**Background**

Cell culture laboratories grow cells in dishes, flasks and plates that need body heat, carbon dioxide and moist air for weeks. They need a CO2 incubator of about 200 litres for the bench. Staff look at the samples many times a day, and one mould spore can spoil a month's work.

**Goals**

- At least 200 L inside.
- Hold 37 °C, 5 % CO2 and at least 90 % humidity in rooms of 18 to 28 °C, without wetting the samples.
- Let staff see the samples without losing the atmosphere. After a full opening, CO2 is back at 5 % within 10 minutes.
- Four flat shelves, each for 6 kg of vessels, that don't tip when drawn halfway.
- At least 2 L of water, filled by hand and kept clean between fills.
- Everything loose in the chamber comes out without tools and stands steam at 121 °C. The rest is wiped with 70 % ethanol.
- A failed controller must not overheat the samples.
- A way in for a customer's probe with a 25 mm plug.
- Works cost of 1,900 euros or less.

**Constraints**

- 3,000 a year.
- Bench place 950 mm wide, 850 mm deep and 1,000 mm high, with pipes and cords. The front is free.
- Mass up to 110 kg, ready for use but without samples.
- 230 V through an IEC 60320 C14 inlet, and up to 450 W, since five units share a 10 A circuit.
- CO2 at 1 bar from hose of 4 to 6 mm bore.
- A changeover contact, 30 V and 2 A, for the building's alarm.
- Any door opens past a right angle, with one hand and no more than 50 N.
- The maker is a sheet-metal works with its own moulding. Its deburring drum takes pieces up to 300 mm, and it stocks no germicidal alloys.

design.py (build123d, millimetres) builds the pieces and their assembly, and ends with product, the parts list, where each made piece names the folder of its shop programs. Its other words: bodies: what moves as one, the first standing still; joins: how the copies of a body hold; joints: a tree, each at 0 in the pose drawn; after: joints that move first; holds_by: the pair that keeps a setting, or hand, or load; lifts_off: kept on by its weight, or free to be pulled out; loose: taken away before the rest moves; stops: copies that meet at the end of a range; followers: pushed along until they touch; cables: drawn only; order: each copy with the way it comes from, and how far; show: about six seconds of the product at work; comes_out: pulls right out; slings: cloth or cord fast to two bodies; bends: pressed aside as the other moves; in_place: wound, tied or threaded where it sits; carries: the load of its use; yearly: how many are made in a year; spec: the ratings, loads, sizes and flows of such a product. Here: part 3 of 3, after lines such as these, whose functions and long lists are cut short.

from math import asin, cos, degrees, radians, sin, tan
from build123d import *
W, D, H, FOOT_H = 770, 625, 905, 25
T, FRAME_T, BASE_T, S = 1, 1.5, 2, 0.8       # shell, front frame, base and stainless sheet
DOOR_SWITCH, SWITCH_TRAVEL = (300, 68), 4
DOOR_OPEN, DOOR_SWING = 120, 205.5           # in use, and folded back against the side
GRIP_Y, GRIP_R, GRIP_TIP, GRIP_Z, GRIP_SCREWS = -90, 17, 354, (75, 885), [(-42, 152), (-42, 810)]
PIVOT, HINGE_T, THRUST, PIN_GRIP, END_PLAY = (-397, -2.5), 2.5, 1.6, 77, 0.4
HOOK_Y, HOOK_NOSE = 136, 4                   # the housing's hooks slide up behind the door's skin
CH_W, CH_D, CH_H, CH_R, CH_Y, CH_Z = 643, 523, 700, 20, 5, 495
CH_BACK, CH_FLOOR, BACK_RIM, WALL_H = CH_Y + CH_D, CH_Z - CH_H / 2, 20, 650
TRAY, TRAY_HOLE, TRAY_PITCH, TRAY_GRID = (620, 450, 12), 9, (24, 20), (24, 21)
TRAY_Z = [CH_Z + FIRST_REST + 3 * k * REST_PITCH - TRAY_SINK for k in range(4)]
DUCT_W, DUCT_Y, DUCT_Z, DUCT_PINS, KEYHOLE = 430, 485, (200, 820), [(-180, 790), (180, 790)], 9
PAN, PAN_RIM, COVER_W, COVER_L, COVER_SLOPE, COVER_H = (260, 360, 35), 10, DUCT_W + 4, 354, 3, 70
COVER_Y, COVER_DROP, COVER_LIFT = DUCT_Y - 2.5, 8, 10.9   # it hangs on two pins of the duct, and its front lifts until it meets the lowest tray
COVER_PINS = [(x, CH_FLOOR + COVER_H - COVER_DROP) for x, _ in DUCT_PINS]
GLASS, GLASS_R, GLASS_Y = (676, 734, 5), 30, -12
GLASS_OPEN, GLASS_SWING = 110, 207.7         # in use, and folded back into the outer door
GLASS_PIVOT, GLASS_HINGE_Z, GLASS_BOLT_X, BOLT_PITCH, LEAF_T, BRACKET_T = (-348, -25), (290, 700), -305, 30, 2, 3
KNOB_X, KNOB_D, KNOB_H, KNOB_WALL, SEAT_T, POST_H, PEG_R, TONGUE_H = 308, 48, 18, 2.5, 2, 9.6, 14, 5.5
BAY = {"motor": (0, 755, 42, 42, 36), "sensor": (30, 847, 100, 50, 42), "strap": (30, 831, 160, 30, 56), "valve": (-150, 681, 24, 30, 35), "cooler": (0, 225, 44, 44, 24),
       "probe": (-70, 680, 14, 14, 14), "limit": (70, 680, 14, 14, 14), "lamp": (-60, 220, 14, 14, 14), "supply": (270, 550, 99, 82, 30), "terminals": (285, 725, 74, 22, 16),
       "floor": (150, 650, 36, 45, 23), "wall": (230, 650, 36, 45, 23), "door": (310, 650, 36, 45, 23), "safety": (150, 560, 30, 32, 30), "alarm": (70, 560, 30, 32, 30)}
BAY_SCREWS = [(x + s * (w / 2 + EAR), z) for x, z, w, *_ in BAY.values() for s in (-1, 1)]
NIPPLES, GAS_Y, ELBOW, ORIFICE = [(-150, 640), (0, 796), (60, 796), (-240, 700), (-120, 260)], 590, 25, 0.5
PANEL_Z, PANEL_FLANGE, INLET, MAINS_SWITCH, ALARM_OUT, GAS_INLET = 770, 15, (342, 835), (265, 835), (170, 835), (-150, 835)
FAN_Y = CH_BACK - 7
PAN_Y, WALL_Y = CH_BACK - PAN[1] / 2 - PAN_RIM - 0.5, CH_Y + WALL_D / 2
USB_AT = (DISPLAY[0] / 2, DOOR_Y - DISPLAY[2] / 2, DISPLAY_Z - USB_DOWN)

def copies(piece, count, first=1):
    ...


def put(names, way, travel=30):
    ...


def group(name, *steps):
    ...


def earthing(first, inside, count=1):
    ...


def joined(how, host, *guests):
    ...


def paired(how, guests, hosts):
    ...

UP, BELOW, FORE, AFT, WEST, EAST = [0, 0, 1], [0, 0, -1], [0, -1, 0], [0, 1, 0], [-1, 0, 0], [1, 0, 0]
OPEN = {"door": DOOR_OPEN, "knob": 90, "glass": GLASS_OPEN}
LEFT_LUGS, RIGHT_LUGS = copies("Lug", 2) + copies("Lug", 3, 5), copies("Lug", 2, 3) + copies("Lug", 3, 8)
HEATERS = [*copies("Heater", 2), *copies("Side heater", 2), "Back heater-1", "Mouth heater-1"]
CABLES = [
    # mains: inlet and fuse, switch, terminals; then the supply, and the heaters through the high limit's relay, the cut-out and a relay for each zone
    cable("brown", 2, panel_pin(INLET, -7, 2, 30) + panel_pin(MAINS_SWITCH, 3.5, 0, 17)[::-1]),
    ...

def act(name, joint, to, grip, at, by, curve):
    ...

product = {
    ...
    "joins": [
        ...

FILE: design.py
        *joined("press", "Door skin-1", *copies("Clinch nut", 4, 9), "Clamp stud-2"), ["Door grommet-1", "Door skin-1", "snap"],
        *joined("snap", "Right side-1", *copies("Hinge plug", 4), "Cable plug-1"), *joined("snap", "Grip-1", *copies("Grip plug", 4)),
        *joined("press", "Bulkhead-1", *copies("Standoff", 6), *copies("Earth stud", 4), "Clamp stud-1"),
        *paired("press", copies("Earth stud", 5, 5), ["Door skin-1", "Top cover-1", "Connector panel-1", "Rear cover-1", "Front frame-1"]),
        *joined("snap", "Chamber back-1", *copies("Wall grommet", 2), *copies("Probe grommet", 2), "Seal boot-1"), ["Shaft seal-1", "Seal boot-1", "press"],
        *joined("snap", "Bulkhead-1", "Lead grommet-1", *copies("Hose grommet", 5)), ["Conduit bush-1", "Left side-1", "snap"],
        *joined("press", "Port tube-1", "Port cap-1", "Port stopper-1"),
        *joined("snap", "Connector panel-1", "Mains inlet-1", "Mains switch-1", "Alarm terminal-1"), ["Mains plug-1", "Mains inlet-1", "press"],
        *paired("press", copies("Elbow hose", 4) * 2, [*copies("Nipple", 4), "Gas valve-1", "CO2 sensor-1", "CO2 sensor-1", "Gas filter-2"]),
        *paired("crimp", copies("Hose clamp", 4), ["Gas hose-1"] * 2 + ["Inlet hose-1"] * 2),
        *joined("press", "Gas hose-1", "Gas valve-1", "Gas filter-1"), *joined("press", "Inlet hose-1", "Gas filter-1", "Gas inlet-1"),
        *joined("rests", "Duct-1", *copies("Duct pin", 2)),
    ],
    "joints": [
        {"name": "door", "type": "hinge", "on": "cabinet", "moves": "outer door", "at": [*PIVOT, CH_Z], "axis": BELOW, "range": [0, DOOR_SWING], "holds_by": "hand"},   # swings freely, and is held shut by the magnets
        {"name": "glass", "type": "hinge", "on": "cabinet", "moves": "glass door", "at": [*GLASS_PIVOT, CH_Z], "axis": BELOW, "range": [0, GLASS_SWING],
         "after": {"door": DOOR_SWING, "knob": 90}, "holds_by": "hand"},
        {"name": "knob", "type": "hinge", "on": "glass door", "moves": "knob", "at": [KNOB_X, GLASS_Y, CH_Z], "axis": FORE, "range": [0, 90], "after": {"door": DOOR_OPEN},
         "holds_by": ["Wave washer-1", "Knob-1"]},
        {"name": "fan", "type": "hinge", "on": "cabinet", "moves": "fan", "at": [0, FAN_Y, BAY["motor"][1]], "axis": FORE},
        {"name": "switch", "type": "slide", "on": "cabinet", "moves": "plunger", "at": [DOOR_SWITCH[0], 0, DOOR_SWITCH[1]], "axis": FORE, "range": [0, SWITCH_TRAVEL]},
        # a tray slides on its rests to about halfway; from there the hands carry it
        *[{"name": f"tray {n}", "type": "slide", "on": "cabinet", "moves": f"tray {n}", "at": [0, WALL_Y, z], "axis": FORE, "range": [0, TRAY[1] - 50], "after": OPEN, "comes_out": True}
          for n, z in enumerate(TRAY_Z, 1)],
        {"name": "cap", "type": "slide", "on": "outer door", "moves": "cap", "at": USB_AT, "axis": EAST, "range": [0, 7.6], "comes_out": True, "holds_by": ["USB cap-1", "USB socket-1"]},
        {"name": "cover", "type": "hinge", "on": "cabinet", "moves": "cover", "at": [0, COVER_Y, COVER_PINS[0][1]], "axis": WEST, "range": [0, COVER_LIFT], "after": OPEN,
         "holds_by": "hand", "lifts_off": True},
        # the pan is drawn forward, lifted over the gasket and carried away: one rising line
        {"name": "pan", "type": "slide", "on": "cabinet", "moves": "pan", "at": [0, PAN_Y, CH_FLOOR], "axis": [0, -1, 0.05], "range": [0, 1330], "after": {**OPEN, "cover": COVER_LIFT}, "loose": True},
    ],
    "stops": [
        {"joint": "door", "at": 0, "between": ["Seal upright-2", "Front frame-1"]},
        {"joint": "door", "at": DOOR_SWING, "between": ["Door skin-1", "Left side-1"]},
        {"joint": "glass", "at": 0, "between": ["Glass door-1", "Opening gasket-1"]},
        *[{"joint": "knob", "at": a, "between": ["Knob-1", "Knob seat-1"]} for a in (0, 90)],
        *[{"joint": f"tray {n}", "at": 0, "between": [f"Tray-{n}", "Duct-1"]} for n in range(1, 5)],
        {"joint": "cover", "at": 0, "between": ["Pan cover-1", "Chamber floor-1"]},
        {"joint": "cover", "at": COVER_LIFT, "between": ["Pan cover-1", "Tray-1"]},
    ],
    "followers": [{"joint": "switch", "between": ["Switch plunger-1", "Door liner-1"], "toward": 1}],
    "bends": [["Opening gasket-1", "Glass door-1"]],
    "slings": [["Conduit-1", "cabinet", "outer door"]],
    "carries": [{"on": [tray], "newtons": 70} for tray in copies("Tray", 4)],
    "cables": CABLES,
    "spec": {
        "size": [None, 730, H], "grams": 90000, "volts": 230, "watts": 380, "bar": 1, "range_c": [5, 50], "meets": ["water", "ethanol"],   # it only heats: from 5 above the room to 50
        "wetted": ["Water pan-1", "Pan cover-1", "Duct-1", "Chamber back-1", "Chamber floor-1", "Chamber side-1", "Tray-1", "Glass door-1", "Opening gasket-1", "Fan-1",
                   "Condensing bar-1", "Nipple-1", "Port cap-1", "Wall grommet-1", "Elbow hose-1", "Glass washer-1", "Seal boot-1", "Shaft seal-1", "Sample port-1", "Display pane-1"],
        "hot": {**dict.fromkeys(HEATERS, 70), "Door heater-1": 55, "Box heater-1": 62},
        "flows": [{"of": "CO2", "bar": 1, "in": [GAS_INLET[0], D + 21, GAS_INLET[1]], "out": [NIPPLES[0][0], CH_BACK, NIPPLES[0][1]], "bore": ORIFICE},
                  {"of": "air", "bar": 0, "in": [NIPPLES[2][0], CH_BACK, NIPPLES[2][1]], "out": [NIPPLES[1][0], CH_BACK, NIPPLES[1][1]], "bore": 3},
                  {"of": "air", "bar": 0, "in": [NIPPLES[3][0], CH_BACK, NIPPLES[3][1]], "out": [NIPPLES[3][0], GAS_Y, NIPPLES[3][1] + ELBOW + 60], "bore": 2}],
        "acts": [
            act("door", "door", DOOR_OPEN, "Grip-1", [GRIP_TIP + 4, GRIP_Y + 1, CH_Z], ["magnetic gasket", "Rail magnet-1", "Rail magnet-2", "Upright magnet-1", "Upright magnet-2"],
                [[0, 0], [0.2, 30], [1, 4], [3, 1], [DOOR_OPEN, 1]]),
            act("turn latch knob", "knob", 90, "Knob-1", [KNOB_X, GLASS_Y - 10, CH_Z], ["Wave washer-1", ["Knob-1", "Keeper-1"]], [[0, 0], [2, 450], [20, 400], [30, 200], [90, 200]]),
            act("swing glass door", "glass", GLASS_OPEN, "Knob-1", [KNOB_X, GLASS_Y - 10, CH_Z], ["gasket tack"], [[0, 0], [0.3, 5], [2, 0.5], [GLASS_OPEN, 0.5]]),
            act("drawer", "tray 3", TRAY[1] - 50, "Tray-3", [0, DUCT_Y - TRAY[1] + 2, TRAY_Z[2] + T], [["Tray-3", "Chamber side-1"], ["Tray-3", "Chamber side-2"]], [[0, 0], [2, 7], [10, 6], [TRAY[1] - 50, 6]]),
            act("raise pan cover", "cover", 10, "Pan cover-1", [0, COVER_Y - COVER_L + 2, CH_FLOOR + 22], ["its weight"], [[0, 0], [0.2, 6], [10, 6]]),
            act("draw water pan", "pan", 550, "Water pan-1", [0, PAN_Y - PAN[1] / 2 - 5, CH_FLOOR + PAN[2]], [["Water pan-1", "Chamber floor-1"]], [[0, 0], [2, 4], [550, 3]]),
            act("pull USB cap", "cap", 7.6, "USB cap-1", [USB_AT[0] + 2, USB_AT[1], USB_AT[2] - 10], [["USB cap-1", "USB socket-1"]], [[0, 0], [0.3, 14], [7.6, 1]]),
        ],
    },
    "order": [
        group("chamber",
              {"put": ["Chamber back-1"]}, put(copies("Duct pin", 2), FORE), put([*copies("Nipple", 5), "Port tube-1"], AFT),
              put("Chamber floor-1", BELOW), put("Chamber floor-2", UP), put("Chamber side-1", WEST), put("Chamber side-2", EAST),
              put(LEFT_LUGS, WEST), put(RIGHT_LUGS, EAST), put("Lug-11", UP), put("Earth screw-1", FORE), *earthing(10, AFT),
              *[put(heater, way, 50) for heater, way in zip(HEATERS, (BELOW, UP, WEST, EAST, AFT, FORE))], put("Thermal switch-1", UP),
              put([*copies("Wall grommet", 2), *copies("Probe grommet", 2), "Seal boot-1"], FORE), put("Shaft seal-1", FORE),
              put(copies("Mount", 4), FORE, 50), put(copies("Mount", 6, 5), AFT, 50), put(copies("Lug screw", 4), AFT), put(copies("Lug screw", 6, 5), FORE)),
        group("frame",
              {"put": ["Front frame-1"]}, put(copies("Clinch nut", 4), EAST, 10), put(copies("Clinch nut", 4, 5), AFT, 10), put("Earth stud-9", FORE), *earthing(9, AFT), put("Opening gasket-1", FORE),
              put(["Port plate-1", "Door switch-1", "Switch plunger-1", "Front plug-1", *copies("Glass bracket", 2)], FORE, 40),
              put([*copies("Front screw", 2, 3), *copies("Bracket screw", 4), "Sample port-1"], FORE), put("Fitting nut-2", AFT),
              put("Mouth foam-1", AFT, 50), put("@chamber", AFT, 60), put(copies("Mount screw", 4), FORE)),
        group("glass",
              {"put": ["Glass door-1"]}, put([*copies("Glass bush", 4), "Knob seat-1"], FORE), put([*copies("Glass leaf", 2), "Knob-1"], FORE), put("Wave washer-1", FORE),
              put("Knob washer-1", FORE), put([*copies("Glass screw", 4), "Knob screw-1"], FORE), put(copies("Glass washer", 5), AFT), put(copies("Dome nut", 5), AFT)),
        group("display",
              {"put": ["Display housing-1"]}, put("Touch screen-1", AFT), {"put": ["USB socket-1"], "path": [[-5, 0, 0], [0, 30, 0]]}, put("Display pane-1", FORE), put("USB cap-1", EAST)),
        group("seal",
              {"put": ["Seal rail-1"]}, put("Rail magnet-1", EAST, 780), put(copies("Seal upright", 2), UP), put(copies("Upright magnet", 2), UP, 800),
              group("top rail", {"put": ["Seal rail-2"]}, put("Rail magnet-2", EAST, 780)), put("@top rail", UP)),
        group("door",
              {"put": ["Door skin-1"]}, put(copies("Display bracket", 2), FORE), put(copies("Clinch nut", 4, 9), EAST, 10), put("Door grommet-1", FORE),
              put(["Earth stud-5", "Clamp stud-2"], BELOW), *earthing(5, UP), put("Cord clamp-2", UP), put("Clamp nut-2", UP),
              {"put": ["@display"], "path": [[0, 0, -HOOK_NOSE], [0, -30, 0]]}, put(copies("Display screw", 2), BELOW), put("Door foam-1", AFT, 60),
              group("liner", {"put": ["Door liner-1"]}, put("Earth screw-2", AFT), *earthing(11, FORE), put("Door heater-1", FORE), put("@seal", AFT)), put("@liner", AFT, 60), put(copies("Liner screw", 10), AFT),
              put("Grip-1", EAST, 40), put([*copies("Grip screw", 2), *copies("Grip plug", 4)], EAST), put(copies("Hinge leaf", 2, 3), WEST), put(copies("Hinge screw", 4, 5), WEST)),
        group("panel",
              {"put": ["Connector panel-1"]}, put("Earth stud-7", AFT), *earthing(7, FORE), put(["Mains inlet-1", "Mains switch-1", "Alarm terminal-1", "Gas inlet-1"], AFT, 40), put("Fitting nut-1", FORE)),
        group("rear", {"put": ["Rear cover-1"]}, put("Earth stud-8", AFT), *earthing(8, FORE)),
        group("top", {"put": ["Top cover-1"]}, put("Earth stud-6", EAST), *earthing(6, WEST), put("Top foam-2", BELOW)),
        group("duct", {"put": ["Duct-1"]}, put(copies("Cover pin", 2), FORE)),
        {"put": ["Base-1"]}, put(copies("Weld nut", 4), UP), put("Left side-1", WEST), put("Right side-1", EAST), put("Bulkhead-1", FORE, 600), put("Deck-1", FORE, 600),
        put([*copies("Standoff", 6), *copies("Earth stud", 4), "Clamp stud-1"], FORE), put("Lead grommet-1", AFT),
        group("feet", {"put": copies("Foot", 4)}, put(copies("Lock nut", 4), UP)), put("@feet", BELOW),
        put("Back foam-1", FORE, 600), put("Top foam-1", FORE, 600), put(copies("Side foam", 2), FORE, 600), put("@frame", FORE, 660),
        put(copies("Front screw", 2), FORE), put(copies("Mount screw", 6, 5), AFT), put(copies("Hose grommet", 5), AFT),
        put(["Access plate-1", *copies("Hinge plug", 4), "Cable plug-1"], EAST), put(copies("Access screw", 2), EAST),
        put(["Motor-1", "Motor shaft-1", "Cooler-1", *copies("Thermistor", 2), "UV lamp-1", "Box heater-1", "Power supply-1", *copies("Relay", 3), *copies("Power relay", 2), "Terminal block-1",
             "Control board-1", "Cord clamp-1"], AFT, 130),
        put(copies("Elbow hose", 4), AFT, 60), {"put": ["CO2 sensor-1", "Gas valve-1", "Gas filter-2"], "path": [[0, 0, 14], [0, 80, 0]]},
        put([*copies("Bay screw", 4), *copies("Bay screw", len(BAY_SCREWS) - 6, 7), *copies("Board screw", 6), "Clamp nut-1"], AFT), *earthing(1, AFT, 4),
        group("box", {"put": ["Sensor strap-1"]}, put("Sensor box-1", FORE, 60)), put("@box", AFT, 60), put(copies("Bay screw", 2, 5), AFT),
        put("Condensing bar-1", FORE, 600), put("Bar screw-1", UP),
        group("gas hose", {"put": ["Gas hose-1"]}, put("Hose clamp-1", BELOW, 10), put("Hose clamp-2", UP, 10)),
        group("inlet hose", {"put": ["Inlet hose-1"]}, put("Hose clamp-3", BELOW, 10), put("Hose clamp-4", AFT, 10)),
        *[{"put": [name], "path": [[0, 0, 14], [0, 80, 0]]} for name in ("@gas hose", "Gas filter-1", "@inlet hose")],
        put("@panel", AFT, 40), put("@rear", AFT), put([*copies("Rear screw", 10), "Port stopper-1", "Mains plug-1"], AFT), put("Cord guard-1", AFT), put("@top", UP, 40),
        put(copies("Side screw", 3), WEST), put(copies("Side screw", 3, 4), EAST), put(copies("Rear screw", 6, 11), AFT), put(copies("Front screw", 4, 7), FORE),
        put(["Fan-1", "Port cap-1"], FORE, 600), put("Fan nut-1", FORE),
        {"put": ["@duct"], "path": [[0, 0, KEYHOLE], [0, -560, 0]]}, {"put": ["Water pan-1"], "path": [[0, 0, 6], [0, -560, 0]]}, {"put": ["Pan cover-1"], "path": [[0, 0, 9], [0, -560, 0]]},
        put(copies("Tray", 4), FORE, 520),
        put("@glass", FORE, 40), put("Keeper-1", FORE), put(copies("Front screw", 2, 5), FORE),
        put(copies("Thrust washer", 4, 5), FORE), put(copies("Hinge pin", 2, 3), UP, 80), put(copies("Pin clip", 2, 3), WEST, 15),
        put(copies("Hinge leaf", 2), WEST), put(copies("Hinge screw", 4), WEST), put("@door", FORE, 60), put(copies("Thrust washer", 4), WEST), put(copies("Hinge pin", 2), UP, 80),
        put(copies("Pin clip", 2), WEST, 15), put("Conduit bush-1", WEST), {"put": ["Conduit-1"], "in_place": "threaded"}, put(["Narrow clip-1", "Wide clip-1"], EAST, 100), put(copies("Clip screw", 2), BELOW),
    ],
    "show": [{"light": True, "seconds": 0.5}, {"move": {"fan": 720}, "seconds": 0.5, "steady": True}, {"move": {"door": DOOR_OPEN}, "seconds": 1.5}, {"move": {"knob": 90}, "seconds": 0.7},
             {"move": {"glass": GLASS_OPEN}, "seconds": 1.4}, {"move": {"tray 3": TRAY[1] / 2}, "seconds": 1.4}],
}
